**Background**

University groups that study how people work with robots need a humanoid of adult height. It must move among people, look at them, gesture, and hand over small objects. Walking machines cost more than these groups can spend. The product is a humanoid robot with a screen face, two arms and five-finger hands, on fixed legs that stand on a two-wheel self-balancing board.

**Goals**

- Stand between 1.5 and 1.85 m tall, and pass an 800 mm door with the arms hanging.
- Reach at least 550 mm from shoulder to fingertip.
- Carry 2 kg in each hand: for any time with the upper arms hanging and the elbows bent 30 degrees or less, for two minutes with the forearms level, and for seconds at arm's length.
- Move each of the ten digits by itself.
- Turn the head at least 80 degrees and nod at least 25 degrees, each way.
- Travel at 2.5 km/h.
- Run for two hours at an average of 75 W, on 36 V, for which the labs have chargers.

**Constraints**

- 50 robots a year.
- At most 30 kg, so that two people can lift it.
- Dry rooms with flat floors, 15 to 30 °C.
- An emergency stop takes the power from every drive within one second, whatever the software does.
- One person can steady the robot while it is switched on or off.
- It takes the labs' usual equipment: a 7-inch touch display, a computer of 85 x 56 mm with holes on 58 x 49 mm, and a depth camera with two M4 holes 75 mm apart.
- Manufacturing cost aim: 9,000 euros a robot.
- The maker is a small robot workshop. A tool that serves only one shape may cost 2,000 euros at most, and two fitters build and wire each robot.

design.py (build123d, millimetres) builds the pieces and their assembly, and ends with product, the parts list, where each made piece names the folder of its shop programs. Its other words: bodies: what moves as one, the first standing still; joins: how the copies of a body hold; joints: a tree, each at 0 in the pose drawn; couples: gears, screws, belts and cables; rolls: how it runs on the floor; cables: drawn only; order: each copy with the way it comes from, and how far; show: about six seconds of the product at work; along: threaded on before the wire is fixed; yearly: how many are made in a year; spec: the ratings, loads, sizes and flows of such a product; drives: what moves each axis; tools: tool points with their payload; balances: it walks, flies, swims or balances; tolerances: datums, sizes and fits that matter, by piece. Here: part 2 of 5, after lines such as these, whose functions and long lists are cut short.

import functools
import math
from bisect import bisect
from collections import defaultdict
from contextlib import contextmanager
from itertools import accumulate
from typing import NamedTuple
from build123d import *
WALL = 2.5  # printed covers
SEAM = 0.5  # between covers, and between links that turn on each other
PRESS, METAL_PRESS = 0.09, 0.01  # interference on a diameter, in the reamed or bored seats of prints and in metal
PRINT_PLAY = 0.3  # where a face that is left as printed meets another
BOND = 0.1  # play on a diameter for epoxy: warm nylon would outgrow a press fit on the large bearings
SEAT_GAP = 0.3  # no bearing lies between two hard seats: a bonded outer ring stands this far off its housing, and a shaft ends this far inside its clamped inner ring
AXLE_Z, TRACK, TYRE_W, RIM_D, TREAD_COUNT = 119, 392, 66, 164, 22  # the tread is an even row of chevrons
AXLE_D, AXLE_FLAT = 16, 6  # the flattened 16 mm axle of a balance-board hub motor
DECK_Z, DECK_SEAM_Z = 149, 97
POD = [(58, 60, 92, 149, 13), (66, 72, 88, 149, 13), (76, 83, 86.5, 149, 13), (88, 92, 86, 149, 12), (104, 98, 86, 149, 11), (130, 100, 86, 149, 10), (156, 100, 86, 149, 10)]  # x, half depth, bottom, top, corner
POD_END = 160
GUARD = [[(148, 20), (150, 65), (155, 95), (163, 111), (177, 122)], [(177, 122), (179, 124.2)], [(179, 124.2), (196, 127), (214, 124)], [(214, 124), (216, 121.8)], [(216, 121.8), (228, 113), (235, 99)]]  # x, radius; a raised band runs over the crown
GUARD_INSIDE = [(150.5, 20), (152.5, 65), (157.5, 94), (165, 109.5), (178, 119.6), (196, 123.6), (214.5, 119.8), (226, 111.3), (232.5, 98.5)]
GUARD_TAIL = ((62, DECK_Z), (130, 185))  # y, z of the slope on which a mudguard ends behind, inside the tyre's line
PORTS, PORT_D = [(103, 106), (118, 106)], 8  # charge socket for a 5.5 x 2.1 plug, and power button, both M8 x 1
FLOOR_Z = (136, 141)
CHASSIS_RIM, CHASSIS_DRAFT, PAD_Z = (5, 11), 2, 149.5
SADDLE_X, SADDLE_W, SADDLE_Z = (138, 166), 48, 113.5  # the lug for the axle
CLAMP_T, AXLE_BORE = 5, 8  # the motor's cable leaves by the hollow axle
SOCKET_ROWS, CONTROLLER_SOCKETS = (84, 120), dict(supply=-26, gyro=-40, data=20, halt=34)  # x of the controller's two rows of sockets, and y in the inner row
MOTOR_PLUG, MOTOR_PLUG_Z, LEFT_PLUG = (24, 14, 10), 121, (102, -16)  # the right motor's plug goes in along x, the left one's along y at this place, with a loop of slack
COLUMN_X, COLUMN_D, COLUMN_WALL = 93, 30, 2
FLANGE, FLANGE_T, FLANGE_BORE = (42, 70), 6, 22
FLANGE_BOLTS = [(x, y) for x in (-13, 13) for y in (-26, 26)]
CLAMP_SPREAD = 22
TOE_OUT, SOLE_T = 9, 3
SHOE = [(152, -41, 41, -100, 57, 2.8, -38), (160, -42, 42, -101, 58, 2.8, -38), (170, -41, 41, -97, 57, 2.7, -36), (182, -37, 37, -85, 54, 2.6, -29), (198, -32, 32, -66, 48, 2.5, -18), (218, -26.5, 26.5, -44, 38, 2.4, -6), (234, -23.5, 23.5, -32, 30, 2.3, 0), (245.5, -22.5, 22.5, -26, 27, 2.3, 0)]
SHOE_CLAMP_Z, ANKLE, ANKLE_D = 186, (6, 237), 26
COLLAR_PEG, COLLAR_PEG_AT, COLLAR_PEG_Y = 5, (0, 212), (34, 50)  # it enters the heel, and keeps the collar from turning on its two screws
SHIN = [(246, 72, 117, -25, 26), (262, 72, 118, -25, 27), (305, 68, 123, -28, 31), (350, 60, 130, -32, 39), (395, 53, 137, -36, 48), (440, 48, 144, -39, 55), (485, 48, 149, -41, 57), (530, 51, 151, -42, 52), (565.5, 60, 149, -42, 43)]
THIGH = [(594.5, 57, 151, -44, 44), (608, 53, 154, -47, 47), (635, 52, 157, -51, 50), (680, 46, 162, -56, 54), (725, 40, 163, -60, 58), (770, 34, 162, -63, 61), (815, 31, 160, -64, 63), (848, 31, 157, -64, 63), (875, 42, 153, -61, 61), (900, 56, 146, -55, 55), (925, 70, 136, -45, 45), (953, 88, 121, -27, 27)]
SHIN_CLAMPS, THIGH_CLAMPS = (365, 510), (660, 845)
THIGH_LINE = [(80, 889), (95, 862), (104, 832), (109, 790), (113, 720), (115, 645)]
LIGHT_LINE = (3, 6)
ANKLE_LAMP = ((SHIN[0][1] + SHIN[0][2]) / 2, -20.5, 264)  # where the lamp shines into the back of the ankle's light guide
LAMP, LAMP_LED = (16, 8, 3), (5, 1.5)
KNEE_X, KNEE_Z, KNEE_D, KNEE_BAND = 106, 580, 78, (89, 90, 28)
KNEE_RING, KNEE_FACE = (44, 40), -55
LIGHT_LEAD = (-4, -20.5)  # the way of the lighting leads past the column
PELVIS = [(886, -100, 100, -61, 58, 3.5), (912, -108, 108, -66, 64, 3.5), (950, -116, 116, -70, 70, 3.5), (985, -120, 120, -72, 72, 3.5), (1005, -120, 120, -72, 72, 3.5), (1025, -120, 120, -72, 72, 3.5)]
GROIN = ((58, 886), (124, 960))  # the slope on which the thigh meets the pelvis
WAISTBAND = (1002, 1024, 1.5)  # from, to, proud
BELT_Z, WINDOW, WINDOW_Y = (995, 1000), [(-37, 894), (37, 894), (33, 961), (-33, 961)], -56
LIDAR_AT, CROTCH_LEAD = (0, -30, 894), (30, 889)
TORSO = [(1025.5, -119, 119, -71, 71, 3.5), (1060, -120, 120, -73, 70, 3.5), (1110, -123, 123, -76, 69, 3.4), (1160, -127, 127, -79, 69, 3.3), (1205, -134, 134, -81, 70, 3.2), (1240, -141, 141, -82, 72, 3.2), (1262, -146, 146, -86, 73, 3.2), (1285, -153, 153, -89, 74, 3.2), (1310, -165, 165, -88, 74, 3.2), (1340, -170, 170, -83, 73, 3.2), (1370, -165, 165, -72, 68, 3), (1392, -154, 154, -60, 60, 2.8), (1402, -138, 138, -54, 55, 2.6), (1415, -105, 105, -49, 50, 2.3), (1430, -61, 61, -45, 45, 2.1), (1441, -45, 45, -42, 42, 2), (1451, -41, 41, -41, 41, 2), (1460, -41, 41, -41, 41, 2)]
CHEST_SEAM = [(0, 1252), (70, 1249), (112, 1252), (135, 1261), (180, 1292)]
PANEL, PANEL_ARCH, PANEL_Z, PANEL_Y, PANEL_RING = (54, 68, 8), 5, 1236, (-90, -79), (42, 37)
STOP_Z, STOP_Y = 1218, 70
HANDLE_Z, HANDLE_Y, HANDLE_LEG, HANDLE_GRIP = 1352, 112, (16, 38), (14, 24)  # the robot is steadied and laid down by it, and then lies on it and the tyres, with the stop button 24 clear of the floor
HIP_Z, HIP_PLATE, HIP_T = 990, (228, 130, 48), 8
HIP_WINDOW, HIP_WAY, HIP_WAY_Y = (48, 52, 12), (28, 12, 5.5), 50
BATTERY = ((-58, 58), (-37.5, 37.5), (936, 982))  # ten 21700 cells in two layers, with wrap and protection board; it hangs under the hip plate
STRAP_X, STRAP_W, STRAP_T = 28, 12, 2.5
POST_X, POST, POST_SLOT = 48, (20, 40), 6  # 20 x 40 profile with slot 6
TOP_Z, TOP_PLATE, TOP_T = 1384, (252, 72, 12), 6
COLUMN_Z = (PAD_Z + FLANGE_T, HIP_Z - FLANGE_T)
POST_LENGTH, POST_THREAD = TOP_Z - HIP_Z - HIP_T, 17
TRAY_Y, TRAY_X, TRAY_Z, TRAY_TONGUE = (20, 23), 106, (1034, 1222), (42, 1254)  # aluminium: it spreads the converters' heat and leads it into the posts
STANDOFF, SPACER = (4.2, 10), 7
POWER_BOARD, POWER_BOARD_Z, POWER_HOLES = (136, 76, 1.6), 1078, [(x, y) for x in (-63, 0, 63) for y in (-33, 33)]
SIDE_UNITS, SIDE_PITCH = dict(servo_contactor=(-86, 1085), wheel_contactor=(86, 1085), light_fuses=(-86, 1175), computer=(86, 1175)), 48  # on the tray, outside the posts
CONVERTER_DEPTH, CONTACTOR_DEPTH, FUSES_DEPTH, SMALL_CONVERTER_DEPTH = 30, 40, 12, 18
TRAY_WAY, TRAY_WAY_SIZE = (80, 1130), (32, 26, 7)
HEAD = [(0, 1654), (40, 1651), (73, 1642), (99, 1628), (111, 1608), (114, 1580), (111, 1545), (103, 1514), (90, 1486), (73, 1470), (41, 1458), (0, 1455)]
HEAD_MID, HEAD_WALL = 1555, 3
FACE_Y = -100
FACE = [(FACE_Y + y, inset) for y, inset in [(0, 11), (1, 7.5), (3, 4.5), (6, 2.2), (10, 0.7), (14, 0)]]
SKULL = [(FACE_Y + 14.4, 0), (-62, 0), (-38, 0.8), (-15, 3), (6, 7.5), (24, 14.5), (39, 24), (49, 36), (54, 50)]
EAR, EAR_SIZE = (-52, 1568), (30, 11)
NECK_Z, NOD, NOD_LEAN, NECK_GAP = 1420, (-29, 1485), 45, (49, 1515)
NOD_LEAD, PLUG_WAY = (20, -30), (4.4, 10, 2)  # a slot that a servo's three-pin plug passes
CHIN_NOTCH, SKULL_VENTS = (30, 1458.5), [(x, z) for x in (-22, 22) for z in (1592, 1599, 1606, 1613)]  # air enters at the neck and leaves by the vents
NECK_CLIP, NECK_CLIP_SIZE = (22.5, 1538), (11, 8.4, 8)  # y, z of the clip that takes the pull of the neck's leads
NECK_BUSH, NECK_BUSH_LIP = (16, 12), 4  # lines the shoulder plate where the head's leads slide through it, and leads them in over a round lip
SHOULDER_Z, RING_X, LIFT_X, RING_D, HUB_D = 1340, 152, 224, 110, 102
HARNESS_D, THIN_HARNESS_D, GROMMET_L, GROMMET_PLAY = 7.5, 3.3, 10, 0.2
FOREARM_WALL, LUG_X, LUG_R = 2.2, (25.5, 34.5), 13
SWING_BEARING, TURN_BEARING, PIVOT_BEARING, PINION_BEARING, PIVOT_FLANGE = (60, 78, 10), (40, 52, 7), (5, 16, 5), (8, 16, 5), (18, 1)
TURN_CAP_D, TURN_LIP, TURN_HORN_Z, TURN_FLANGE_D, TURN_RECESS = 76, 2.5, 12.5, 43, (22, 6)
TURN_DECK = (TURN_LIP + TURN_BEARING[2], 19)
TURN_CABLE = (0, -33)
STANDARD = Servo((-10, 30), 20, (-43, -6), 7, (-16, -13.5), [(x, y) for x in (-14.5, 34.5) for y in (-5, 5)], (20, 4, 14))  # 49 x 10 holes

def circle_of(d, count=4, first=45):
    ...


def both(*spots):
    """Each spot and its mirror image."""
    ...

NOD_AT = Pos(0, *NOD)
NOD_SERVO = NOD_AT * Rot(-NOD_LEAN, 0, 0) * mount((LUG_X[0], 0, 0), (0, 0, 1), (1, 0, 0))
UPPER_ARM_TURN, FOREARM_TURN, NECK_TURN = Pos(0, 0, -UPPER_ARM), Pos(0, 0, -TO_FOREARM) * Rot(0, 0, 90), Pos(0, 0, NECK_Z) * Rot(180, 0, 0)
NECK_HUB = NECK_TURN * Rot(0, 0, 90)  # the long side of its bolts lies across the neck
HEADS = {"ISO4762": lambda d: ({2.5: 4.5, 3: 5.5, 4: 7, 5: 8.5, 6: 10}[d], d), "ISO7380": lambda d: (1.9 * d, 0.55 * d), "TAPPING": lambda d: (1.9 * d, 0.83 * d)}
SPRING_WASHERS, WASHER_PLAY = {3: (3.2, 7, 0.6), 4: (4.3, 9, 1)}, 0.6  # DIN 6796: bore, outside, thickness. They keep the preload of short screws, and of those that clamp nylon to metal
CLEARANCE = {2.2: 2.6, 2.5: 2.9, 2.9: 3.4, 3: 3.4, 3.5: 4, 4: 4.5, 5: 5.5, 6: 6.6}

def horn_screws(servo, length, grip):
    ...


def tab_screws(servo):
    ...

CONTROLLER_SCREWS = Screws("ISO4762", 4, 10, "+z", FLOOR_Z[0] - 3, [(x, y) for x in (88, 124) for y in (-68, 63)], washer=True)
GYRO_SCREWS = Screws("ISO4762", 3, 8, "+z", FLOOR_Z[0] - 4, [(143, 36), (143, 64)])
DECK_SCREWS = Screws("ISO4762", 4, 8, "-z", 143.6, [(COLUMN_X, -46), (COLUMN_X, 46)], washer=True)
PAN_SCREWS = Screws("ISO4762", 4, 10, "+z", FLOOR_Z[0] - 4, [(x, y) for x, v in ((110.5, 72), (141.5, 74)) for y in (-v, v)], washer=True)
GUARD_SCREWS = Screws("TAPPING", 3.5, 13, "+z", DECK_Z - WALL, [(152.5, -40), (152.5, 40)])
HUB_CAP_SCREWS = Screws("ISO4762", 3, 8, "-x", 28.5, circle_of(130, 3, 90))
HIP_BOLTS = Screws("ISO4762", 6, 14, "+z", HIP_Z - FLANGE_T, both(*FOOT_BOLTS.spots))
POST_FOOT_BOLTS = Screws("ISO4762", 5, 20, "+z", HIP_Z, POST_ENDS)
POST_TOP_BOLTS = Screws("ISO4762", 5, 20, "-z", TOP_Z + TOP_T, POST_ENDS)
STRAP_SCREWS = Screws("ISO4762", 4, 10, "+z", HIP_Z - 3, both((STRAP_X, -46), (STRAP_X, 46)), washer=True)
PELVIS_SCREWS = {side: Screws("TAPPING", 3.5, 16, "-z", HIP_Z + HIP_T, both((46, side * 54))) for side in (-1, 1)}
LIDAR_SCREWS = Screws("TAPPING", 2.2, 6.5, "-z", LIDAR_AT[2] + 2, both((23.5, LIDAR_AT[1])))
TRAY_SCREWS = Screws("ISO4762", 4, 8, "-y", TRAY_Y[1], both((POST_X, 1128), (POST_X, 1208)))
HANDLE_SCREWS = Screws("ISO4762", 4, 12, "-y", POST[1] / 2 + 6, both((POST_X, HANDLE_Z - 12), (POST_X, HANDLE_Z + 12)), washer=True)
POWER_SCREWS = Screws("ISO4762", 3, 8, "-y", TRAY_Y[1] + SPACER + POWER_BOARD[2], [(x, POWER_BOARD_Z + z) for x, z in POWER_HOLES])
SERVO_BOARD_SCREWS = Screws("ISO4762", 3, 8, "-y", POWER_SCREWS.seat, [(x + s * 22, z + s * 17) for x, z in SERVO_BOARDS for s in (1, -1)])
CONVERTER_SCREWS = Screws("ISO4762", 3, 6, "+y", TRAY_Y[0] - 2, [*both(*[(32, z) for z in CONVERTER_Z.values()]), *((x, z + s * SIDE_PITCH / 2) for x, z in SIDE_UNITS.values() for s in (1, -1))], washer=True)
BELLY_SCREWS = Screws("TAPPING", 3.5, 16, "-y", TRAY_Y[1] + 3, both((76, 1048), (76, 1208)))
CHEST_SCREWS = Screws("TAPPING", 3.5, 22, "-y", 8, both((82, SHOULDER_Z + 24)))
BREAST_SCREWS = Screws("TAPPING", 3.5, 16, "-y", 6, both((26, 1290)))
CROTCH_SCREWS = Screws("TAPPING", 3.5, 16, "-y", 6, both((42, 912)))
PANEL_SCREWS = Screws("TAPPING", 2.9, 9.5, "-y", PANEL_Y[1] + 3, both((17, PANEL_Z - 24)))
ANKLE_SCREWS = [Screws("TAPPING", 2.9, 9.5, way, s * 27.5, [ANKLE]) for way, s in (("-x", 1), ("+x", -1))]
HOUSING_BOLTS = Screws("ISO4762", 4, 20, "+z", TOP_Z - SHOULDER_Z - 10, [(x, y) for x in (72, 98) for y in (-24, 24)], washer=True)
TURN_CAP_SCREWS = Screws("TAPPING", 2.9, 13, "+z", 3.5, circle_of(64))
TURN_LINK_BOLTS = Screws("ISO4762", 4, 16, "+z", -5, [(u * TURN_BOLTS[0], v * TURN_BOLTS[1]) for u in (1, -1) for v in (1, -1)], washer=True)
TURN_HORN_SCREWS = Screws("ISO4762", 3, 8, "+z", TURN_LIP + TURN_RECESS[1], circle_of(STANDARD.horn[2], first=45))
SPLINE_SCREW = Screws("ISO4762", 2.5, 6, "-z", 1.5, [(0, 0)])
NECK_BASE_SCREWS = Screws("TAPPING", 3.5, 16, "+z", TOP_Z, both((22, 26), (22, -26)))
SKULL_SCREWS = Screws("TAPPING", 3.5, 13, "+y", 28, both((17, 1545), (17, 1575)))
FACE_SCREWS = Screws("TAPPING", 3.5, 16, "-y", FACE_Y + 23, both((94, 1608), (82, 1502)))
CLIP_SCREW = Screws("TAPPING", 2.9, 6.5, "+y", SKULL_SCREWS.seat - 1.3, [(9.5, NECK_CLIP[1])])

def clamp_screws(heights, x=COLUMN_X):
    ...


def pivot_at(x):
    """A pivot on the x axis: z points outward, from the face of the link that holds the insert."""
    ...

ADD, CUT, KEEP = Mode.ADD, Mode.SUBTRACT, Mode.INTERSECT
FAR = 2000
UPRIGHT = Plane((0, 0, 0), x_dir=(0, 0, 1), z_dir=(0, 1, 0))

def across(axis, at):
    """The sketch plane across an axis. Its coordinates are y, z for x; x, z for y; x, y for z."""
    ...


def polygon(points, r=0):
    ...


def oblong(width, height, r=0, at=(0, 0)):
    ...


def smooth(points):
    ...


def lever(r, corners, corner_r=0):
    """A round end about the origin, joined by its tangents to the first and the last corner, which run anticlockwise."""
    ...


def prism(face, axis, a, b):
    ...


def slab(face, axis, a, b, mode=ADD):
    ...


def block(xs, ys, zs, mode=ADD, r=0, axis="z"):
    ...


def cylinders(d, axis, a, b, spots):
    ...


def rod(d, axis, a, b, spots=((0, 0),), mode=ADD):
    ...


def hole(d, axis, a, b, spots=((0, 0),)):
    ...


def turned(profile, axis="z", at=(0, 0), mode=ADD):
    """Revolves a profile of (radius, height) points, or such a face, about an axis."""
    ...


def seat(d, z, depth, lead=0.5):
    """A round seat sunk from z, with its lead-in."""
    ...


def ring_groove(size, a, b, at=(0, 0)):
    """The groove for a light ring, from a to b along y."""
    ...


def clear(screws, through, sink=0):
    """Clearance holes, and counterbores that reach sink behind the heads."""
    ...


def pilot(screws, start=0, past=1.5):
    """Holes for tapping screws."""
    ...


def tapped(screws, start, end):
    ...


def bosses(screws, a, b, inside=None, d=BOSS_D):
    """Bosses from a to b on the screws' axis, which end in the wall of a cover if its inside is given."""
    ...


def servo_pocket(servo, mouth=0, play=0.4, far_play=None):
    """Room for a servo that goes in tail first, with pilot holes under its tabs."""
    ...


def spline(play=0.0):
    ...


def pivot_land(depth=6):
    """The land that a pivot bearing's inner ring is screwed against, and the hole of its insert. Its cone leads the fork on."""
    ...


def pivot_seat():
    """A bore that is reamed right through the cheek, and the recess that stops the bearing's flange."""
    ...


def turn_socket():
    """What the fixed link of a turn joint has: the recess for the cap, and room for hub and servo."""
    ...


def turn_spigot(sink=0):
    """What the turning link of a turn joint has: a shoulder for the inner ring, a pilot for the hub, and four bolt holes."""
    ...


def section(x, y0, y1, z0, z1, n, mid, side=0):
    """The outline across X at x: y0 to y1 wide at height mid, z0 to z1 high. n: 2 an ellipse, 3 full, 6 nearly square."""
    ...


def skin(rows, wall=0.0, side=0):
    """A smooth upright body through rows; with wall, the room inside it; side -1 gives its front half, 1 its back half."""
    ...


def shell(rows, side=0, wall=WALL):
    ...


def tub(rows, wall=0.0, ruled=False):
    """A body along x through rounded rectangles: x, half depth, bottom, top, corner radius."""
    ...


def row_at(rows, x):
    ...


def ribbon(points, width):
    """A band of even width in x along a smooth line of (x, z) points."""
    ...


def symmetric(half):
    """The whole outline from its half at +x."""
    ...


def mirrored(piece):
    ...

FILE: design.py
@functools.cache
def pod(wall=0.0):
    """The outside of one half of the board, or the room in it."""
    x, half, z0, z1, r = POD[-1]
    edge = [(x + (POD_END - x) * math.sin(a), half - i, z0 + i, z1 - i, r - i) for a in map(math.radians, (0, 30, 60, 90)) for i in [(POD_END - x) * (1 - math.cos(a))]]
    with BuildPart() as part:
        add(tub([(POD[0][0] - bool(wall), *POD[0][1:]), *POD[1:]], wall))
        if not wall:
            add(tub(edge, 0, True))
    return part.solid()


def port_y():
    return row_at(POD, PORTS[0][0])[1] - 1


def make_left_deck():
    with BuildPart() as part:
        add(pod())
        add(pod(WALL), mode=CUT)
        block((0, FAR), (-FAR, FAR), (0, DECK_SEAM_Z), CUT)
        bosses(DECK_SCREWS, FLOOR_Z[1], DECK_Z - 1, d=13)
        clear(DECK_SCREWS, 5, 6)
        block((COLUMN_X - FLANGE[0] / 2 - 2, COLUMN_X + FLANGE[0] / 2 + 2), (-FLANGE[1] / 2 - 2, FLANGE[1] / 2 + 2), (FLOOR_Z[1], PAD_Z + 1), CUT, 10)
        block((150, 170), (-SADDLE_W / 2 - 1, SADDLE_W / 2 + 1), (0, FLOOR_Z[1] + 1), CUT)
        clear(GUARD_SCREWS, 4, 3)
    return part.part


def make_right_deck():
    """It is turned half round on the board, so that its ports face forward."""
    with BuildPart() as part:
        add(make_left_deck())
        rod(13.5, "y", port_y() - 4, port_y() + 1.2, PORTS)
        hole(11, "y", port_y(), port_y() + 5, PORTS)
        hole(PORT_D + 0.2, "y", port_y() - 6, port_y(), PORTS)
    return part.part


def make_belly_pan():
    with BuildPart() as part:
        add(pod())
        add(pod(WALL), mode=CUT)
        block((0, FAR), (-FAR, FAR), (DECK_SEAM_Z - 0.2, FAR), CUT)
        bosses(PAN_SCREWS, POD[-1][2] + 1, FLOOR_Z[0], d=12)
        clear(PAN_SCREWS, 4, 60)
    return part.part


@functools.cache
def make_mudguard():
    *outer, inner = ([Vector(r, x) for x, r in line] for line in (*GUARD, GUARD_INSIDE))
    with BuildPart() as part:
        turned(Face(Wire([*map(Edge.make_spline, outer), Edge.make_line(outer[-1][-1], inner[-1]), Edge.make_spline(inner), Edge.make_line(inner[0], outer[0][0])])), "x", (0, AXLE_Z))
        block((0, FAR), (-FAR, FAR), (-FAR, DECK_Z), CUT)
        slab(polygon([*GUARD_TAIL, (GUARD_TAIL[1][0], DECK_Z)]), "x", 0, FAR, CUT)
        for x, y in GUARD_SCREWS.spots:
            block((x - 3, x + 5), (y - 5, y + 5), (DECK_Z, DECK_Z + 14), r=1)
        pilot(GUARD_SCREWS)
    return part.part


def make_right_mudguard():
    return mirrored(make_mudguard())


def make_hub_cap():
    r, face = RIM_D / 2 + 3, TYRE_W / 2
    with BuildPart() as part:
        turned([(0, face + 2), (r - 30, face + 1.2), (r - 3, face - 0.5), (r, face - 2.5), (r - 6, face - 2.5), (r - 6, face - 8), (r - 24, face - 8), (r - 24, face - 2), (0, face - 0.5)], "x")
        clear(HUB_CAP_SCREWS, 6, 8)
    return part.part


def make_wheel_stator():
    inner = SADDLE_X[0] - TRACK / 2
    with BuildPart() as part:
        rod(AXLE_D, "x", inner, 19)
        rod(124, "x", -15, 15)
        block((inner, SADDLE_X[1] + 1 - TRACK / 2), (-10, 10), (-10, -AXLE_FLAT), CUT)
        hole(AXLE_BORE, "x", inner, -15)
    return part.part


def make_wheel_rotor():
    r = RIM_D / 2
    with BuildPart() as part:
        turned([(0, 25), (r, 25), (r, -26), (r - 6, -26), (r - 10, -21), (24, -24), (20, -28), (AXLE_D / 2 + 0.05, -28), (AXLE_D / 2 + 0.05, -16), (62.5, -16), (62.5, 16), (AXLE_D / 2 + 0.05, 16), (AXLE_D / 2 + 0.05, 20), (0, 20)], "x")
        tapped(HUB_CAP_SCREWS, 0, 11)
    return part.part


def make_tyre():
    r, half = RIM_D / 2, TYRE_W / 2
    with BuildSketch() as profile:
        with BuildLine():
            Polyline((r + 4, -half + 1), (r, -25), (r, 25), (r + 4, half - 1))
            shoulders = [(AXLE_Z - 9, s * (half - 9)) for s in (1, -1)]
            ThreePointArc((r + 4, half - 1), (r + 16, half - 1.5), shoulders[0])
            ThreePointArc(shoulders[0], (AXLE_Z, 0), shoulders[1])
            ThreePointArc(shoulders[1], (r + 16, -half + 1.5), (r + 4, -half + 1))
        make_face()
    chevron = [(0, 8), (7, 1), (17, -2), (half, -10), (half, -7), (18, 1), (8, 4.5), (0, 12.5)]
    floor = polygon(symmetric([(half + 1, AXLE_Z + 2), (half + 1, AXLE_Z - 24), (half - 8, AXLE_Z - 12.5), (half - 21, AXLE_Z - 6)]))
    groove = prism(polygon(symmetric(chevron)), "z", AXLE_Z - 30, AXLE_Z + 3) & prism(floor, "y", -20, 20)
    with BuildPart() as part:
        turned(profile.face(), "x")
        add([Rot((k + 0.5) * 360 / TREAD_COUNT, 0, 0) * groove for k in range(TREAD_COUNT)], mode=CUT)
    return part.part


def make_wheel_controller():
    """It is drawn with the two motors' plugs in their sockets."""
    z, (inner, outer), (length, width, high), (u, v) = CONTROLLER_SCREWS.seat, SOCKET_ROWS, MOTOR_PLUG, LEFT_PLUG
    plug_z = (MOTOR_PLUG_Z - high / 2, MOTOR_PLUG_Z + high / 2)
    with BuildPart() as part:
        block((inner - 3, 131), (-73, 68), (z, FLOOR_Z[0]), r=7)
        block((inner - 3, 134), (-55, 55), (z - 5, z), r=6)
        rod(10, "z", z - 22, z - 5, [(x, y) for x in (100, 112) for y in (36, 48)])
        block((inner + length, inner + length + 6), (-8, 8), (plug_z[0] - 1, z - 5))  # the right motor's socket and plug
        block((inner, inner + length), (-width / 2, width / 2), plug_z, r=2, axis="x")
        block((u - 8, u + 8), (v, v + 6), (plug_z[0] - 1, z - 5))  # the left motor's
        block((u - width / 2, u + width / 2), (v - length, v), plug_z, r=2, axis="y")
        for y in CONTROLLER_SOCKETS.values():
            block((inner, inner + 8), (y - 6, y + 6), (z - 16, z - 5))
        block((outer - 8, outer), (14, 26), (z - 16, z - 5))
        hole(14, "z", z, FLOOR_Z[0], PAN_SCREWS.spots[:2])
        clear(CONTROLLER_SCREWS, 3)
    return part.part


def make_gyro_board():
    z = GYRO_SCREWS.seat
    with BuildPart() as part:
        block((138, 148), (31, 67), (z, z + 1.6), r=1)
        bosses(GYRO_SCREWS, z, FLOOR_Z[0], d=6)
        block((139, 147), (44, 56), (z - 6, z))
        clear(GYRO_SCREWS, 4)
    return part.part


def make_charge_socket():
    with BuildPart() as part:
        turned([(0, -13), (3.25, -13), (3.25, -8), (4, -8), (4, 0), (5, 0), (5, 2), (2.85, 2), (2.85, -7), (0, -7)])
    return part.part


def make_power_button():
    with BuildPart() as part:
        turned([(0, -14), (3, -14), (3, -8), (4, -8), (4, 0), (5, 0), (5, 1.5), (3, 1.5), (3, 2.5), (0, 2.5)])
    return part.part


# ---------------------------------------------------------------- legs


def make_leg_column():
    with BuildPart() as part:
        rod(COLUMN_D, "z", *COLUMN_Z)
        hole(COLUMN_D - 2 * COLUMN_WALL, "z", *COLUMN_Z)
    return part.part


def make_column_flange():
    with BuildPart() as part:
        slab(oblong(*FLANGE, 8), "z", 0, FLANGE_T)
        hole(FLANGE_BORE, "z", 0, FLANGE_T)
        hole(CLEARANCE[6], "z", 0, FLANGE_T, FLANGE_BOLTS)
    return part.part


def make_cable_bush():
    return ring((FLANGE_BORE - 0.2, FLANGE_BORE - 4), FLANGE_T)


def column_clamps(heights, side, inside, x=COLUMN_X):
    """Ribs with a saddle for the column; the screws draw the two halves of a cover shut on it."""
    screws, ys = clamp_screws(heights, x), (side * SEAM / 2, side * 200)
    for z in heights:
        add(prism(oblong(400, 3, 0, (x, z)), "y", *ys) & inside)
        block((x - CLAMP_SPREAD, x + CLAMP_SPREAD), (ys[0], side * 18), (z - 5, z + 5))
    bosses(screws, ys[0], ys[1] if side > 0 else -14, inside, 10)
    block((-FAR, FAR), (-side * FAR, ys[0]), (-FAR, FAR), CUT)
    for z in heights:
        hole(COLUMN_D, "z", z - 6, z + 6, [(x, 0)])
        if side < 0:
            hole(4.4, "z", z - 6, z + 6, [(x + LIGHT_LEAD[0], LIGHT_LEAD[1])])
    clear(screws, 7, 90) if side > 0 else pilot(screws)


def knee_notch():
    hole(KNEE_D + 2 * SEAM, "y", -100, -12, [(KNEE_X, KNEE_Z)])


def groin(gap=0.0):
    """What the pelvis takes from the thigh."""
    (x0, z0), (x1, z1) = GROIN
    return prism(polygon([(0, z0 - gap), (x0 + gap / 2, z0 - gap), (x1 + gap * 1.4, z1), (0, z1)]), "y", -100, 100)


def thigh_line():
    return prism(ribbon(THIGH_LINE, LIGHT_LINE[0]), "y", -100, -29)


def ankle_line():
    x, z = ANKLE_LAMP[0], SHIN[0][0]
    return prism(polygon([(x + u, z + v) for u, v in symmetric([(30, -2), (30, 5), (6, 6), (2.4, 10), (1.6, 39)])]), "y", -100, -8)


def thigh_half(side):
    with BuildPart() as part:
        shell(THIGH, side)
        add(groin(1), mode=CUT)
        column_clamps(THIGH_CLAMPS, side, skin(THIGH, WALL / 2, side))
        if side < 0:
            knee_notch()
            add(thigh_line(), mode=CUT)
    return part.part


def shin_half(side):
    with BuildPart() as part:
        shell(SHIN, side)
        column_clamps(SHIN_CLAMPS, side, skin(SHIN, WALL / 2, side))
        if side < 0:
            knee_notch()
            add(ankle_line(), mode=CUT)
    return part.part


def inlay(rows, outline, depth, side=-1):
    """A light guide that fills its slot in a cover, and stands on inside it as a rib."""
    with BuildPart() as part:
        shell(rows, side, depth)
        add(outline, mode=KEEP)
    return part.part


@functools.cache
def make_left_thigh_front():
    return thigh_half(-1)


@functools.cache
def make_left_thigh_back():
    return thigh_half(1)


@functools.cache
def make_left_shin_front():
    return shin_half(-1)


@functools.cache
def make_left_shin_back():
    return shin_half(1)


@functools.cache
def make_left_thigh_light():
    return inlay(THIGH, thigh_line(), LIGHT_LINE[1])


@functools.cache
def make_left_ankle_light():
    x, y, z = ANKLE_LAMP
    with BuildPart() as part:
        add(inlay(SHIN, ankle_line(), 5))
        block((x - 4, x + 4), (y, 0), (z - 4, z + 4), CUT)  # the lamp is bonded to this flat with clear adhesive
    return part.part


def make_right_thigh_front():
    return mirrored(make_left_thigh_front())


def make_right_thigh_back():
    return mirrored(make_left_thigh_back())


def make_right_shin_front():
    return mirrored(make_left_shin_front())


def make_right_shin_back():
    return mirrored(make_left_shin_back())


def make_right_thigh_light():
    return mirrored(make_left_thigh_light())


def make_right_ankle_light():
    return mirrored(make_left_ankle_light())


def knee_half(side):
    """Built about the middle of the knee; the right one is the left one upside down."""
    width, depth, height = KNEE_BAND
    r = KNEE_D / 2
    with BuildPart() as part:
        slab(oblong(width, depth, 36), "z", -height / 2, height / 2)
        chamfer(part.edges().filter_by(Plane.XY), 2)
        slab(oblong(width - 8, depth - 8, 32), "z", -height, height, CUT)
        if side < 0:
            turned([(0, -12.5), (r, -12.5), (r, -46), (r - 2, -49.5), (r - 10, KNEE_FACE + 1.5), (KNEE_RING[0] / 2 + 1, KNEE_FACE), (0, KNEE_FACE - 0.8)], "y")
            hole(KNEE_D - 2 * WALL, "y", -48, -12.5)
        column_clamps([0], side, prism(oblong(width - 3, depth - 3, 34.5), "z", -10, 10), COLUMN_X - KNEE_X)
        hole(COLUMN_D + 1, "z", 6, 50, [(COLUMN_X - KNEE_X, 0)])
        hole(COLUMN_D + 1, "z", -50, -6, [(COLUMN_X - KNEE_X, 0)])
        if side < 0:
            ring_groove(KNEE_RING, -60, KNEE_FACE + 2)
            hole(2.4, "y", -60, -40, [(0, s * sum(KNEE_RING) / 4) for s in (1, -1)])
            hole(4.4, "z", -50, 50, [(COLUMN_X - KNEE_X + LIGHT_LEAD[0], LIGHT_LEAD[1])])
    return part.part


def make_knee_cap():
    return knee_half(-1)


def make_knee_band():
    return knee_half(1)


def ring(size, height):
    with BuildPart() as part:
        rod(size[0], "z", 0, height)
        hole(size[1], "z", 0, height)
    return part.part


def make_knee_light():
    return ring(KNEE_RING, 2.5)

def instep_band():
    return prism(polygon([(-76, 205), (-70, 213), (-30, 180), (-35, 173)]), "x", -60, 60)


def instep_tab():
    return prism(polygon(symmetric([(9, 189), (12, 195)])), "y", -100, -62)


def tongue_line():
    return prism(polygon(symmetric([(4.5, 217), (5.5, 232), (13, 236), (13, 240.5), (0, 237.5)])), "y", -100, -12)


def make_shoe():
    with BuildPart() as part:
        shell(SHOE)
        column_clamps([SHOE_CLAMP_Z], -1, skin(SHOE, WALL / 2), 0)
        for outline in (instep_band(), instep_tab(), tongue_line()):
            add(outline, mode=CUT)
    return part.part


def make_heel():
    with BuildPart() as part:
        shell(SHOE)
        for screws in ANKLE_SCREWS:
            bosses(screws, screws.along(2.5), screws.along(11.5), d=9)
        column_clamps([SHOE_CLAMP_Z], 1, skin(SHOE, WALL / 2), 0)
        hole(COLUMN_D + 1, "z", ANKLE[1] - 8, ANKLE[1] + 8)
        hole(COLLAR_PEG + 2 * PRINT_PLAY, "y", *COLLAR_PEG_Y, [COLLAR_PEG_AT])
        for screws in ANKLE_SCREWS:
            pilot(screws, past=0.5)
    return part.part


def make_instep_light():
    return inlay(SHOE, instep_band(), 4.5, 0)


def make_instep_tab():
    return inlay(SHOE, instep_tab(), WALL, 0)


def make_tongue_light():
    return inlay(SHOE, tongue_line(), WALL, 0)


def make_ankle_collar():
    """A strap that runs down round the heel from a disc on each side of the ankle."""
    with BuildPart() as part:
        add(skin(SHOE[2:], -2.0))
        add(skin(SHOE, -0.3), mode=CUT)
        slab(polygon([(3, 243), (40, 243), (70, 205), (70, 196), (30, 203), (3, 228)]), "x", -60, 60, KEEP)
        add(cylinders(COLLAR_PEG, "y", *COLLAR_PEG_Y, [COLLAR_PEG_AT])[0] & skin(SHOE[2:], -1.0))
        for screws in ANKLE_SCREWS:
            s, inner = math.copysign(1, screws.seat), abs(screws.along(2.5))
            turned([(r, s * x) for r, x in [(0, inner), (ANKLE_D / 2, inner), (ANKLE_D / 2, inner + 3.5), (ANKLE_D / 2 - 2, inner + 5.5), (0, inner + 5.5)]], "x", ANKLE)
            hole(10, "x", s * 10, s * inner, [ANKLE])
            block((s * 10, s * inner), (0, ANKLE[0]), (ANKLE[1] - 5, ANKLE[1] + 5), CUT)
            clear(screws, 3, 4)
    return part.part


def make_sole():
    with BuildPart() as part:
        add(Solid.extrude(Face(UPRIGHT * section(*SHOE[0])).moved(Pos(0, 0, -SHOE[0][0])), (0, 0, SOLE_T)))
        with Locations(Rot(0, 0, -TOE_OUT)):
            slab(oblong(FLANGE[0] + 4, FLANGE[1] + 4, 8), "z", 0, SOLE_T, CUT)
    return part.part


def make_light_module():
    (length, width, thick), (side, high) = LAMP, LAMP_LED
    with BuildPart() as part:
        slab(oblong(length, width), "z", 0, thick)
        slab(oblong(side, side), "z", thick, thick + high)
    return part.part


# ---------------------------------------------------------------- pelvis and torso


def front_bosses(screws, face, inside):
    """Blind bosses from a front cover back to the frame's face."""
    bosses(screws, -200, face, inside, 9)
    pilot(screws)


def back_bosses(screws, face, inside):
    bosses(screws, face, 200, inside)
    clear(screws, 8, 150)


def girdle(zs, depth, proud=5.0):
    """A band round the pelvis that begins depth under its surface."""
    _, x0, x1, y0, y1, n = row_at(PELVIS, sum(zs) / 2)
    outer, inner = (Solid.extrude(Face(UPRIGHT * section(zs[0], x0 - g, x1 + g, y0 - g, y1 + g, n, 0)), (0, 0, zs[1] - zs[0])) for g in (proud, -depth))
    return outer - inner


def crotch_band(proud=5.0):
    z = PELVIS[0][0]
    return girdle((z, z + 4), 1.2, proud) & prism(oblong(2 * GROIN[0][0] - 2, 20, 0, (0, z)), "y", -100, -40)


def pelvis_half(side):
    (x0, z0), (x1, z1) = GROIN
    taper = lambda w: prism(polygon(symmetric([(x0 - w / 2, z0 + w), (x1 - w * 1.35, z1), (x1 + 20, z1), (x1 + 20, 1100)])), "y", -100, 100)
    inside = skin(PELVIS, WALL / 2, side) & taper(WALL / 2)
    with BuildPart() as part:
        add(skin(PELVIS, 0, side) & taper(0))
        add(skin(PELVIS, WALL, side) & taper(WALL), mode=CUT)
        for x, y in PELVIS_SCREWS[side].spots:
            add(prism(polygon([(y - side * 6, HIP_Z), (side * 80, HIP_Z), (side * 80, HIP_Z - 34), (y - side * 6, HIP_Z - 14)]), "x", x - 6, x + 6) & inside)
        pilot(PELVIS_SCREWS[side])
        hole(COLUMN_D + 2, "z", z0, z1 + 5, both((COLUMN_X, 0)))
        add(girdle(WAISTBAND[:2], WALL / 2, WAISTBAND[2]) & prism(oblong(FAR, FAR, 0, (0, side * FAR / 2)), "z", 0, FAR))
        add(girdle(BELT_Z, 1.4), mode=CUT)
        hole(2.4, "y", side * 60, side * 80, [(0, sum(BELT_Z) / 2)])
        if side > 0:
            back_bosses(CROTCH_SCREWS, 0, inside)
        else:
            front_bosses(CROTCH_SCREWS, 0, inside)
            grown = lambda g: polygon([(x + math.copysign(g, x), z + math.copysign(g, z - 920)) for x, z in WINDOW], 4)
            add(prism(grown(2), "y", -100, WINDOW_Y + 2.5) & inside)
            slab(grown(0.2), "y", -100, WINDOW_Y, CUT)
            slab(grown(-4), "y", WINDOW_Y, WINDOW_Y + 3, CUT)
            bosses(LIDAR_SCREWS, z0 + 1, LIDAR_AT[2], d=7)
            pilot(LIDAR_SCREWS, past=1)
            add(crotch_band(), mode=CUT)
            hole(1.8, "y", -70, -52, [CROTCH_LEAD])
            hole(4.4, "z", z0, z1, both((COLUMN_X + LIGHT_LEAD[0], LIGHT_LEAD[1])))
    return part.part


def make_pelvis_front():
    return pelvis_half(-1)


def make_pelvis_back():
    return pelvis_half(1)


def make_belt_light():
    """One half of the belt."""
    with BuildPart() as part:
        add(girdle(BELT_Z, 1.4, 1))
        block((-FAR, FAR), (-0.2, FAR), (0, FAR), CUT)
    return part.part


def make_crotch_light():
    with BuildPart() as part:
        add(crotch_band(0.6))
    return part.part


def make_lidar_window():
    with BuildPart() as part:
        slab(polygon(WINDOW, 4), "y", WINDOW_Y - 2, WINDOW_Y)
    return part.part


def make_lidar():
    x, y, z = LIDAR_AT
    with BuildPart() as part:
        block((-19.3, 19.3), (y - 19.3, y + 19.3), (z, z + 22), r=4)
        block((-27, 27), (y - 4, y + 4), (z, z + 2), r=3)
        rod(35, "z", z + 22, z + 35, [(x, y)])
        clear(LIDAR_SCREWS, 2)
    return part.part


def make_hip_plate():
    with BuildPart() as part:
        slab(oblong(*HIP_PLATE), "z", HIP_Z, HIP_Z + HIP_T)
        slab(oblong(*HIP_WINDOW), "z", HIP_Z, HIP_Z + HIP_T, CUT)
        for s in (1, -1):
            slab(oblong(*HIP_WAY, (0, s * HIP_WAY_Y)), "z", HIP_Z, HIP_Z + HIP_T, CUT)
        hole(FLANGE_BORE, "z", HIP_Z, HIP_Z + HIP_T, both((COLUMN_X, 0)))
        tapped(HIP_BOLTS, 0, 20)
        tapped(STRAP_SCREWS, 0, 20)
        for screws in (POST_FOOT_BOLTS, *PELVIS_SCREWS.values()):
            clear(screws, HIP_T)
    return part.part


def make_battery():
    with BuildPart() as part:
        block(*BATTERY, r=8, axis="y")
    return part.part


def make_battery_pad():
    with BuildPart() as part:
        slab(oblong(80, 70, 5), "z", BATTERY[2][1], HIP_Z)
        slab(oblong(*HIP_WINDOW), "z", BATTERY[2][1], HIP_Z, CUT)
    return part.part


def make_battery_strap():
    """It holds the pack up against the pad, and its hook stops the pack's end."""
    ((_, end), (_, half), (bottom, _)), z = BATTERY, STRAP_SCREWS.seat
    side, stop, xs = half + PRINT_PLAY, end + PRINT_PLAY, (STRAP_X - STRAP_W / 2, STRAP_X + STRAP_W / 2)
    with BuildPart() as part:
        slab(polygon(symmetric([(side + STRAP_T, bottom - STRAP_T), (side + STRAP_T, z), (side + 14, z), (side + 14, HIP_Z), (side, HIP_Z), (side, bottom)])), "x", *xs)
        slab(polygon([(xs[0], bottom - STRAP_T), (stop + STRAP_T, bottom - STRAP_T), (stop + STRAP_T, bottom + 18), (stop, bottom + 18), (stop, bottom), (xs[0], bottom)]), "y", -10, 10)
        clear(STRAP_SCREWS, 3)
    return part.part


def post_section():
    """20 x 40 slot-6 profile; the slots in its narrow faces take the tray's nuts."""
    width, depth = POST
    slot = symmetric([(POST_SLOT / 2, 0.5), (POST_SLOT / 2, -1.8), (6, -1.8), (6, -2.8), (2.8, -6)])
    with BuildSketch() as sketch:
        RectangleRounded(width, depth, 1.5)
        for x, y, angle in [(0, depth / 2, 0), (0, -depth / 2, 180), *((s * width / 2, y, -s * 90) for s in (1, -1) for y in (-10, 10))]:
            with Locations(Pos(x, y) * Rot(0, 0, angle)):
                add(polygon(slot), mode=CUT)
        add(polygon(symmetric([(2.8, -6), (8, -1.2), (8, 1.2), (2.8, 6)])), mode=CUT)
        with Locations((0, -10), (0, 10)):
            Circle(2.1, mode=CUT)
    return sketch.face()


def make_torso_post():
    with BuildPart() as part:
        slab(post_section(), "z", 0, POST_LENGTH)
        for z in (0, POST_LENGTH - POST_THREAD):
            hole(POST_TOP_BOLTS.d, "z", z, z + POST_THREAD, [(0, -10), (0, 10)])
    return part.part


def make_back_handle():
    """Its legs pass through the back cover and stand on the posts."""
    (width, high), (deep, grip), foot = HANDLE_LEG, HANDLE_GRIP, POST[1] / 2
    outer, inner, neck = POST_X + width / 2, POST_X - width / 2, HANDLE_Y - 34
    with BuildPart() as part:
        slab(polygon([(foot, HANDLE_Z - high / 2), (neck, HANDLE_Z - high / 2), (HANDLE_Y, HANDLE_Z - grip / 2), (HANDLE_Y, HANDLE_Z + grip / 2), (neck, HANDLE_Z + high / 2), (foot, HANDLE_Z + high / 2)]), "x", -outer, outer)
        block((-outer, outer), (0, HANDLE_Y), (0, FAR), KEEP, 16)
        block((-inner, inner), (0, HANDLE_Y - deep), (0, FAR), CUT, 8)
        fillet(part.edges().filter_by(Axis.X).filter_by(lambda e: abs(e.center().X) < 1), 2)
        clear(HANDLE_SCREWS, HANDLE_SCREWS.seat - foot, HANDLE_Y)
    return part.part


def make_slot_nut():
    with BuildPart() as part:
        slab(polygon(symmetric([(2.8, -0.6), (2.8, -1.8), (5.6, -1.8), (5.6, -2.8), (2.8, -5.6)])), "z", -5, 5)
        hole(TRAY_SCREWS.d, "y", -6, 0)
    return part.part


def make_shoulder_plate():
    top = TOP_Z + TOP_T
    with BuildPart() as part:
        slab(oblong(*TOP_PLATE), "z", TOP_Z, top)
        slab(oblong(NECK_BUSH[0] + 12, NECK_BUSH[0] + 12, 8, (0, -TURN_CABLE[1])), "z", TOP_Z, top)
        fillet(part.edges().filter_by(Axis.Z).filter_by(lambda e: abs(e.center().Y - TOP_PLATE[1] / 2) < 0.01 and abs(e.center().X) < NECK_BUSH[0]), 2)
        slab(oblong(57, 24, 3, (10, 0)), "z", TOP_Z, top, CUT)
        hole(NECK_BUSH[0], "z", TOP_Z, top, [(0, -TURN_CABLE[1])])
        clear(POST_TOP_BOLTS, TOP_T)
        clear(NECK_BASE_SCREWS, TOP_T)
        hole(HOUSING_BOLTS.d, "z", TOP_Z, top, both(*HOUSING_BOLTS.spots))
    return part.part


def make_neck_bush():
    r, bore, lip = NECK_BUSH[0] / 2 - 0.1, NECK_BUSH[1] / 2, NECK_BUSH_LIP
    with BuildPart() as part:
        turned([(bore, -lip), (bore + lip + 1, -lip), (bore + lip + 1, 0), (r, 0), (r, TOP_T), (bore, TOP_T)])
        fillet(part.edges().filter_by(GeomType.CIRCLE).group_by(Axis.Z)[0].sort_by(SortBy.RADIUS)[0], lip)
    return part.part


def make_electronics_tray():
    (bottom, top), (half, tip) = TRAY_Z, TRAY_TONGUE
    with BuildPart() as part:
        slab(polygon(symmetric([(TRAY_X, bottom), (TRAY_X, top), (half, top), (half, tip)]), 8), "y", *TRAY_Y)
        hole(STANDOFF[0], "y", *TRAY_Y, [*POWER_SCREWS.spots, *SERVO_BOARD_SCREWS.spots])
        tapped(CONVERTER_SCREWS, 0, 8)
        clear(TRAY_SCREWS, 5)
        clear(BELLY_SCREWS, 8)
        for at in both(TRAY_WAY):
            slab(oblong(*TRAY_WAY_SIZE, at), "y", *TRAY_Y, CUT)  # cable ways
    return part.part


def make_standoff():
    return ring((STANDOFF[0], POWER_SCREWS.d), STANDOFF[1])


def make_way_grommet():
    width, height, r = TRAY_WAY_SIZE
    with BuildPart() as part:
        slab(oblong(width - GROMMET_PLAY, height - GROMMET_PLAY, r), "y", TRAY_Y[0] - 1, TRAY_Y[1] + 1)
        slab(oblong(width - 3, height - 3, r - 1.5), "y", TRAY_Y[0] - 1, TRAY_Y[1] + 1, CUT)
    return part.part


def make_power_board():
    with BuildPart() as part:
        slab(oblong(*POWER_BOARD[:2]), "z", 0, POWER_BOARD[2])
        hole(3.2, "z", 0, POWER_BOARD[2], POWER_HOLES)
    return part.part


def make_servo_board():
    with BuildPart() as part:
        block((-25, 25), (0, 1.6), (-20, 20), r=2, axis="y")
        block((-17, 17), (1.6, 10), (7, 15))  # ten three-pin headers
        block((-14, -2), (1.6, 11), (-19, -11))  # supply terminal
        block((6, 18), (1.6, 6), (-19, -14))  # data socket
        rod(8, "y", 1.6, 11, [(-8, -3)])
        block((3, 10), (1.6, 2.8), (-7, 0))
        hole(3.2, "y", 0, 1.6, [(x, z) for x in (-22, 22) for z in (-17, 17)])
    return part.part


def make_converter():
    depth = CONVERTER_DEPTH
    with BuildPart() as part:
        block((-36, 36), (-2, 0), (-8, 8), r=3, axis="y")
        block((-27, 27), (-depth, 0), (-26, 26))
        for k in range(-4, 5):
            block((6 * k - 1.5, 6 * k + 1.5), (-depth, 6 - depth), (-26, 26), CUT)
        hole(3.4, "y", -2, 0, [(x, 0) for x, _ in CONVERTER_SCREWS.spots[:2]])
    return part.part


def side_unit(depth, terminals=()):
    """A contactor, fuse board or small converter on its flange."""
    ends = [(0, s * SIDE_PITCH / 2) for s in (1, -1)]
    with BuildPart() as part:
        block((-7, 7), (-2, 0), (-SIDE_PITCH / 2 - 4, SIDE_PITCH / 2 + 4), r=3, axis="y")
        block((-16, 16), (-depth, 0), (-20, 20), r=3, axis="y")
        for x, z in terminals:
            block((x - 4, x + 4), (-depth - 3, -depth), (z - 5, z + 5), r=1, axis="y")
        hole(CLEARANCE[3], "y", -2, 0, ends)
    return part.part


def make_contactor():
    return side_unit(CONTACTOR_DEPTH - 3, [(x, z) for x in (-6, 6) for z in (-10, 10)])


def panel_outline(grow=0.0):
    """Straight sides, and an arch above and below."""
    x, z = PANEL[0] / 2 + grow, PANEL[1] / 2 + grow
    with BuildSketch() as sketch:
        with BuildLine():
            for s in (1, -1):
                Line((s * x, s * (PANEL_ARCH - z)), (s * x, s * (z - PANEL_ARCH)))
                ThreePointArc((s * x, s * (z - PANEL_ARCH)), (0, s * z), (-s * x, s * (z - PANEL_ARCH)))
        make_face()
        fillet(sketch.vertices(), PANEL[2] + grow)
    return Pos(0, PANEL_Z) * sketch.face()


def below_seam(gap):
    line = [Vector(x, z + gap) for x, z in [*((-x, z) for x, z in CHEST_SEAM[:0:-1]), *CHEST_SEAM]]
    ends = [line[-1], Vector(line[-1].X, 1000), Vector(line[0].X, 1000), line[0]]
    return prism(Face(Wire([Edge.make_spline(line), *(Edge.make_line(a, b) for a, b in zip(ends, ends[1:]))])), "y", -120, 120)


def torso_cover(side, upper):
    inside = skin(TORSO, WALL / 2, side)
    with BuildPart() as part:
        shell(TORSO, side)
        add(below_seam(0.4 if upper else -0.4), mode=CUT if upper else KEEP)
        if upper:
            for s in (1, -1):
                block((s * (RING_X - SEAM), s * 200), (-120, 120), (1200, 1450), CUT)
                hole(HUB_D, "x", s * 125, s * 200, [(0, SHOULDER_Z)])
                if side > 0:
                    slab(oblong(*(v + 2 * SEAM for v in HANDLE_LEG), SEAM, (s * POST_X, HANDLE_Z)), "y", 40, 90, CUT)
        for screws, faces in [(CHEST_SCREWS, (-5, 5)), (BREAST_SCREWS, (0, 0))] if upper else [(BELLY_SCREWS, TRAY_Y)]:
            if side > 0:
                back_bosses(screws, faces[1], inside)
            elif upper:
                front_bosses(screws, faces[0], inside)
            else:
                front_bosses(screws, faces[0], skin(TORSO, WALL / 2))
        if side < 0:
            if not upper:
                block((-31, 31), (PANEL_Y[1] - 1, PANEL_SCREWS.seat), (PANEL_Z - 38, PANEL_Z + 10), r=10, axis="y")
                clear(PANEL_SCREWS, 4)
                hole(8, "y", PANEL_Y[1] - 1, PANEL_SCREWS.seat, [(0, PANEL_Z - sum(PANEL_RING) / 4)])
            slab(panel_outline(PRINT_PLAY), "y", -120, PANEL_Y[1], CUT)
        elif not upper:
            rod(36, "y", STOP_Y - 4, STOP_Y + 1, [(0, STOP_Z)])
            hole(32, "y", STOP_Y, STOP_Y + 5, [(0, STOP_Z)])
            hole(16.2, "y", STOP_Y - 8, STOP_Y, [(0, STOP_Z)])
            for z in (1046, 1054, 1062, 1150, 1158, 1166, 1174):
                for x in (-28, 28):
                    slab(oblong(44, 3, 1.4, (x, z)), "y", 55, 90, CUT)  # vents
    return part.part


def make_chest_cover():
    return torso_cover(-1, True)


def make_belly_cover():
    return torso_cover(-1, False)


def make_upper_back_cover():
    return torso_cover(1, True)


def make_lower_back_cover():
    return torso_cover(1, False)


def make_chest_panel():
    with BuildPart() as part:
        slab(panel_outline(), "y", *PANEL_Y)
        fillet(part.edges().group_by(Axis.Y)[0], 2)
        ring_groove(PANEL_RING, PANEL_Y[0], PANEL_Y[0] + 2, (0, PANEL_Z))
        hole(2.4, "y", *PANEL_Y, [(0, PANEL_Z - sum(PANEL_RING) / 4)])
        pilot(PANEL_SCREWS)
    return part.part


def make_chest_light():
    return ring(PANEL_RING, 2.3)


def make_stop_button():
    with BuildPart() as part:
        turned([(0, -28), (8, -28), (8, 0), (10, 0), (10, 3), (6, 3), (6, 10), (15, 10), (15, 14), (11, 18), (0, 19)])
    return part.part


def nut(d, corners, height):
    with BuildPart() as part:
        slab(polygon(circle_of(corners, 6, 0)), "z", 0, height)
        turned([(d / 2, 0), (0.43 * corners, 0), (corners / 2, 0.2 * height), (corners / 2, 0.8 * height), (0.43 * corners, height), (d / 2, height)], mode=KEEP)
    return part.part


def make_stop_nut():
    return nut(16, 22, 3)


def make_port_nut():
    return nut(PORT_D, 15, 4)


# ---------------------------------------------------------------- turn joint, servos and bearings


def make_turn_cap():
    with BuildPart() as part:
        r = TURN_CAP_D / 2
        turned([(0, SEAM), (r, SEAM), (r, TURN_DECK[0] - 0.5), (r - 0.5, TURN_DECK[0]), (0, TURN_DECK[0])])
        seat(TURN_BEARING[1] + BOND, TURN_DECK[0], -TURN_BEARING[2])
        hole(TURN_BEARING[1] - 3, "z", 0, TURN_LIP)
        clear(TURN_CAP_SCREWS, 7, 4)
        slab(oblong(9, 20, 4.4, (TURN_CABLE[0], TURN_CABLE[1] - 5.5)), "z", 0, 10, CUT)
    return part.part


def turn_hub_profile():
    r, flange, top = (TURN_BEARING[0] + METAL_PRESS) / 2, TURN_FLANGE_D / 2, TURN_HORN_Z + 1
    recess, floor, horn = TURN_RECESS[0] / 2, TURN_LIP + TURN_RECESS[1], STANDARD.horn[0] / 2 + 0.1
    face = TURN_LIP + SEAT_GAP
    return [(recess + 0.4, face), (r - 0.5, face), (r, face + 0.5), (r, TURN_DECK[0]), (flange, TURN_DECK[0]), (flange, top), (horn, top), (horn, TURN_HORN_Z), (4, TURN_HORN_Z), (4, floor), (recess, floor), (recess, face + 0.4)]


def make_turn_hub():
    with BuildPart() as part:
        turned(turn_hub_profile())
        clear(TURN_HORN_SCREWS, 4)
        tapped(TURN_LINK_BOLTS, 0, 20)
    return part.part


def servo_case(servo):
    half, top = servo.width / 2, servo.z[1]
    with BuildPart() as part:
        block(servo.x, (-half, half), servo.z, r=1.5)
        block((servo.x[0] - servo.tab, servo.x[1] + servo.tab), (-half, half), servo.tab_z, r=2.5)
        hole(CLEARANCE[2.2] if len(servo.holes) == 2 else CLEARANCE[tab_screws(servo).d], "z", *servo.tab_z, servo.holes)
        hole(servo.shaft + 0.1, "z", top - 6, top)
    return part.part


def servo_output(servo):
    """The output shaft, with its round metal horn if it has one."""
    with BuildPart() as part:
        rod(servo.shaft, "z", servo.z[1] - 6, servo.z[1] + 0.3)
        if servo.horn:
            (d, thick, _), neck = servo.horn, servo.shaft / 2 + 1.5
            turned([(0, 0), (d / 2 - 0.5, 0), (d / 2, -0.5), (d / 2, -thick), (neck, -thick), (neck, servo.z[1] + 0.3), (0, servo.z[1] + 0.3)])
            tapped(horn_screws(servo, 8, 0), 0, thick)
        else:
            slab(polygon(spline()), "z", servo.z[1], 0)
            tapped(SPLINE_SCREW, 0, 8)
    return part.part


def bearing_ring(size, outer):
    bore, outside, width = size
    depth = (outside - bore) / 2
    race = bore + 0.64 * depth
    return ring((outside, race + 0.1) if outer else (race, bore), width)


def make_flanged_bearing_outer_ring():
    with BuildPart() as part:
        add(bearing_ring(PIVOT_BEARING, True))
        add(ring((PIVOT_FLANGE[0], PIVOT_BEARING[1] - 1), PIVOT_FLANGE[1]))
    return part.part


def make_insert(d, length):
    with BuildPart() as part:
        rod(d + 1, "z", -length, 0)
        hole(d, "z", -length, 0)
    return part.part


def make_spring_washer(d):
    """It is drawn flat, as it is when its screw is tight."""
    bore, outside, thick = SPRING_WASHERS[d]
    return ring((outside, bore), thick)


def screw(screws):
    (head, high), r, length = HEADS[screws.standard](screws.d), screws.d / 2, screws.length
    with BuildPart() as part:
        if screws.standard == "TAPPING":
            turned([(0, -length), (0.2 * r, -length), (r, 1.6 * r - length), (r, 0), (head / 2, 0), (head / 2, 0.58 * high), (head / 3, high), (0, high)])
            slab(polygon(symmetric([(0.2 * r, -r), (0.2 * r, -0.2 * r), (r, -0.2 * r), (r, 0.2 * r), (0.2 * r, 0.2 * r), (0.2 * r, r)])), "z", high / 2, high, CUT)
        else:
            crown = [(head / 2, 0.9 * high), (0.45 * head, high)] if screws.standard == "ISO4762" else [(head / 2, 0.15 * high), (0.45 * head, 0.4 * high), (0.2 * head, high)]
            turned([(0, -length), (0.77 * r, -length), (r, 0.24 * r - length), (r, 0), (head / 2, 0), *crown, (0, high)])
            slab(polygon(circle_of(screws.d * (0.9 if screws.standard == "ISO4762" else 0.7), 6)), "z", 0.45 * high, high, CUT)
    return part.part


# ---------------------------------------------------------------- neck and head


def make_neck_base():
    depth = NECK_Z - TOP_Z - TOP_T
    with BuildPart() as part:
        with Locations(NECK_TURN):
            rod(TURN_CAP_D + 6, "z", SEAM, depth)
            block((-18.3, 37.8), (-11.8, 11.8), (depth, depth + 10), r=3)  # a pilot in the plate's window, which takes the servo's screws
            turn_socket()
            slab(oblong(9, 20, 4.4, (TURN_CABLE[0], TURN_CABLE[1] - 5.5)), "z", 0, depth, CUT)
            turned([(0, depth), (NECK_BUSH[1] / 2 + 0.5, depth), (4.3, depth - 10), (0, depth - 10)], "z", TURN_CABLE, CUT)  # leads on from the bush
        pilot(NECK_BASE_SCREWS)
    return part.part

def make_neck_post():
    collar = 29
    with BuildPart() as part:
        with Locations(NECK_TURN):
            turned([(0, 0), (23, 0), (23, 8 - collar), (36, 2 - collar), (36, -collar), (0, -collar)])
        with Locations(NOD_AT):
            slab(polygon([(10, -38), (45, -38), (45, -5), (37, 21), (20, 38), (-21, 2), (-21, -10), (-10, -21), (2, -22)], 5), "x", -LUG_X[0] + SEAM, STANDARD.tab_z[0] + LUG_X[0] + 10)
            with Locations(pivot_at(-LUG_X[0])):
                pivot_land()
        with Locations(NOD_SERVO):
            servo_pocket(STANDARD)
            slab(oblong(*PLUG_WAY, NOD_LEAD), "y", -48, 0, CUT)
            block((NOD_LEAD[0] - PLUG_WAY[0] / 2, NOD_LEAD[0] + PLUG_WAY[0] / 2), (-STANDARD.width / 2 - 4, 0), (NOD_LEAD[1], 0), CUT)  # the lead and its boot go down this groove
        with Locations(NECK_HUB):
            turn_spigot(120)
        with Locations(NECK_TURN):
            slab(oblong(15, 24, 5, (0, -36)), "z", 0, -collar, CUT)  # the head's leads pass here
    return part.part


def make_head_bracket():
    y, z = SKULL_SCREWS.seat - NOD[0], 1532 - NOD[1]
    with BuildPart() as part:
        with Locations(NOD_AT):
            for s in (1, -1):
                slab(lever(LUG_R + 1, [(y + 5, z - 8), (y + 5, z + 50), (y - 4, z + 50)], 3), "x", s * LUG_X[0], s * LUG_X[1])
            block((-LUG_X[0], LUG_X[0]), (y, y + 5), (z, z + 47))
            with Locations(pivot_at(-LUG_X[0])):
                pivot_seat()
        with Locations(NOD_SERVO):
            clear(horn_screws(STANDARD, 8, 4), 4, 6)
        clear(SKULL_SCREWS, 5)
        pilot(CLIP_SCREW)
    return part.part


def make_neck_clip():
    (y, z), (outer, inner, width) = NECK_CLIP, NECK_CLIP_SIZE
    with BuildPart() as part:
        rod(outer, "z", z - width / 2, z + width / 2, [(0, y)])
        block((0, 13), (CLIP_SCREW.seat, SKULL_SCREWS.seat), (z - width / 2, z + width / 2))
        hole(inner, "z", z - width, z + width, [(0, y)])
        clear(CLIP_SCREW, 2)
    return part.part


@functools.cache
def head_body(back, wall=0.0):
    """The outside of the face or of the skull, or the room in it."""
    rows = list(SKULL if back else FACE)
    if wall:
        rows = [(rows[0][0] - 1, 0), *rows[1:-2], (rows[-2][0] - 2, rows[-2][1] - 1), (rows[-1][0] - wall, rows[-1][1] - 2)] if back else [(rows[0][0] + wall, 3), (FACE_Y + 7, 1.6), (rows[-1][0] + 1, 0)]
    half, high = max(x for x, _ in HEAD), HEAD[0][1] - HEAD_MID
    return Solid.make_loft([(across("y", y) * smooth([(x * (1 - (i + wall) / half), HEAD_MID + (z - HEAD_MID) * (1 - (i + wall) / high)) for x, z in symmetric(HEAD)])).outer_wire() for y, i in rows])


def neck_gap():
    block((-NECK_GAP[0], NECK_GAP[0]), (FACE[-1][0] - 1, 100), (1400, NECK_GAP[1]), CUT, 10, "y")


def ear_outline(grow=0.0):
    return oblong(EAR_SIZE[1] + grow, EAR_SIZE[0] + grow, 5, EAR)


def make_head_shell():
    inside = head_body(True, HEAD_WALL / 2)
    with BuildPart() as part:
        add(head_body(True))
        add(head_body(True, HEAD_WALL), mode=CUT)
        neck_gap()
        bosses(SKULL_SCREWS, SKULL_SCREWS.along(5), 100, inside)
        pilot(SKULL_SCREWS)
        bosses(FACE_SCREWS, FACE_SCREWS.along(6), 100, inside)
        clear(FACE_SCREWS, 8, 150)
        slab(ear_outline(), "x", -FAR, FAR, CUT)
        add([prism(oblong(34, 3, 1.4, at), "y", 30, 70) for at in SKULL_VENTS], mode=CUT)
    return part.part


@functools.cache
def make_left_ear_grille():
    with BuildPart() as part:
        add(head_body(True))
        add(head_body(True, HEAD_WALL), mode=CUT)
        slab(ear_outline(), "x", 0, FAR, KEEP)
        hole(1.6, "x", 0, FAR, [(EAR[0], EAR[1] + 4.5 * k) for k in range(-2, 3)])
    return part.part
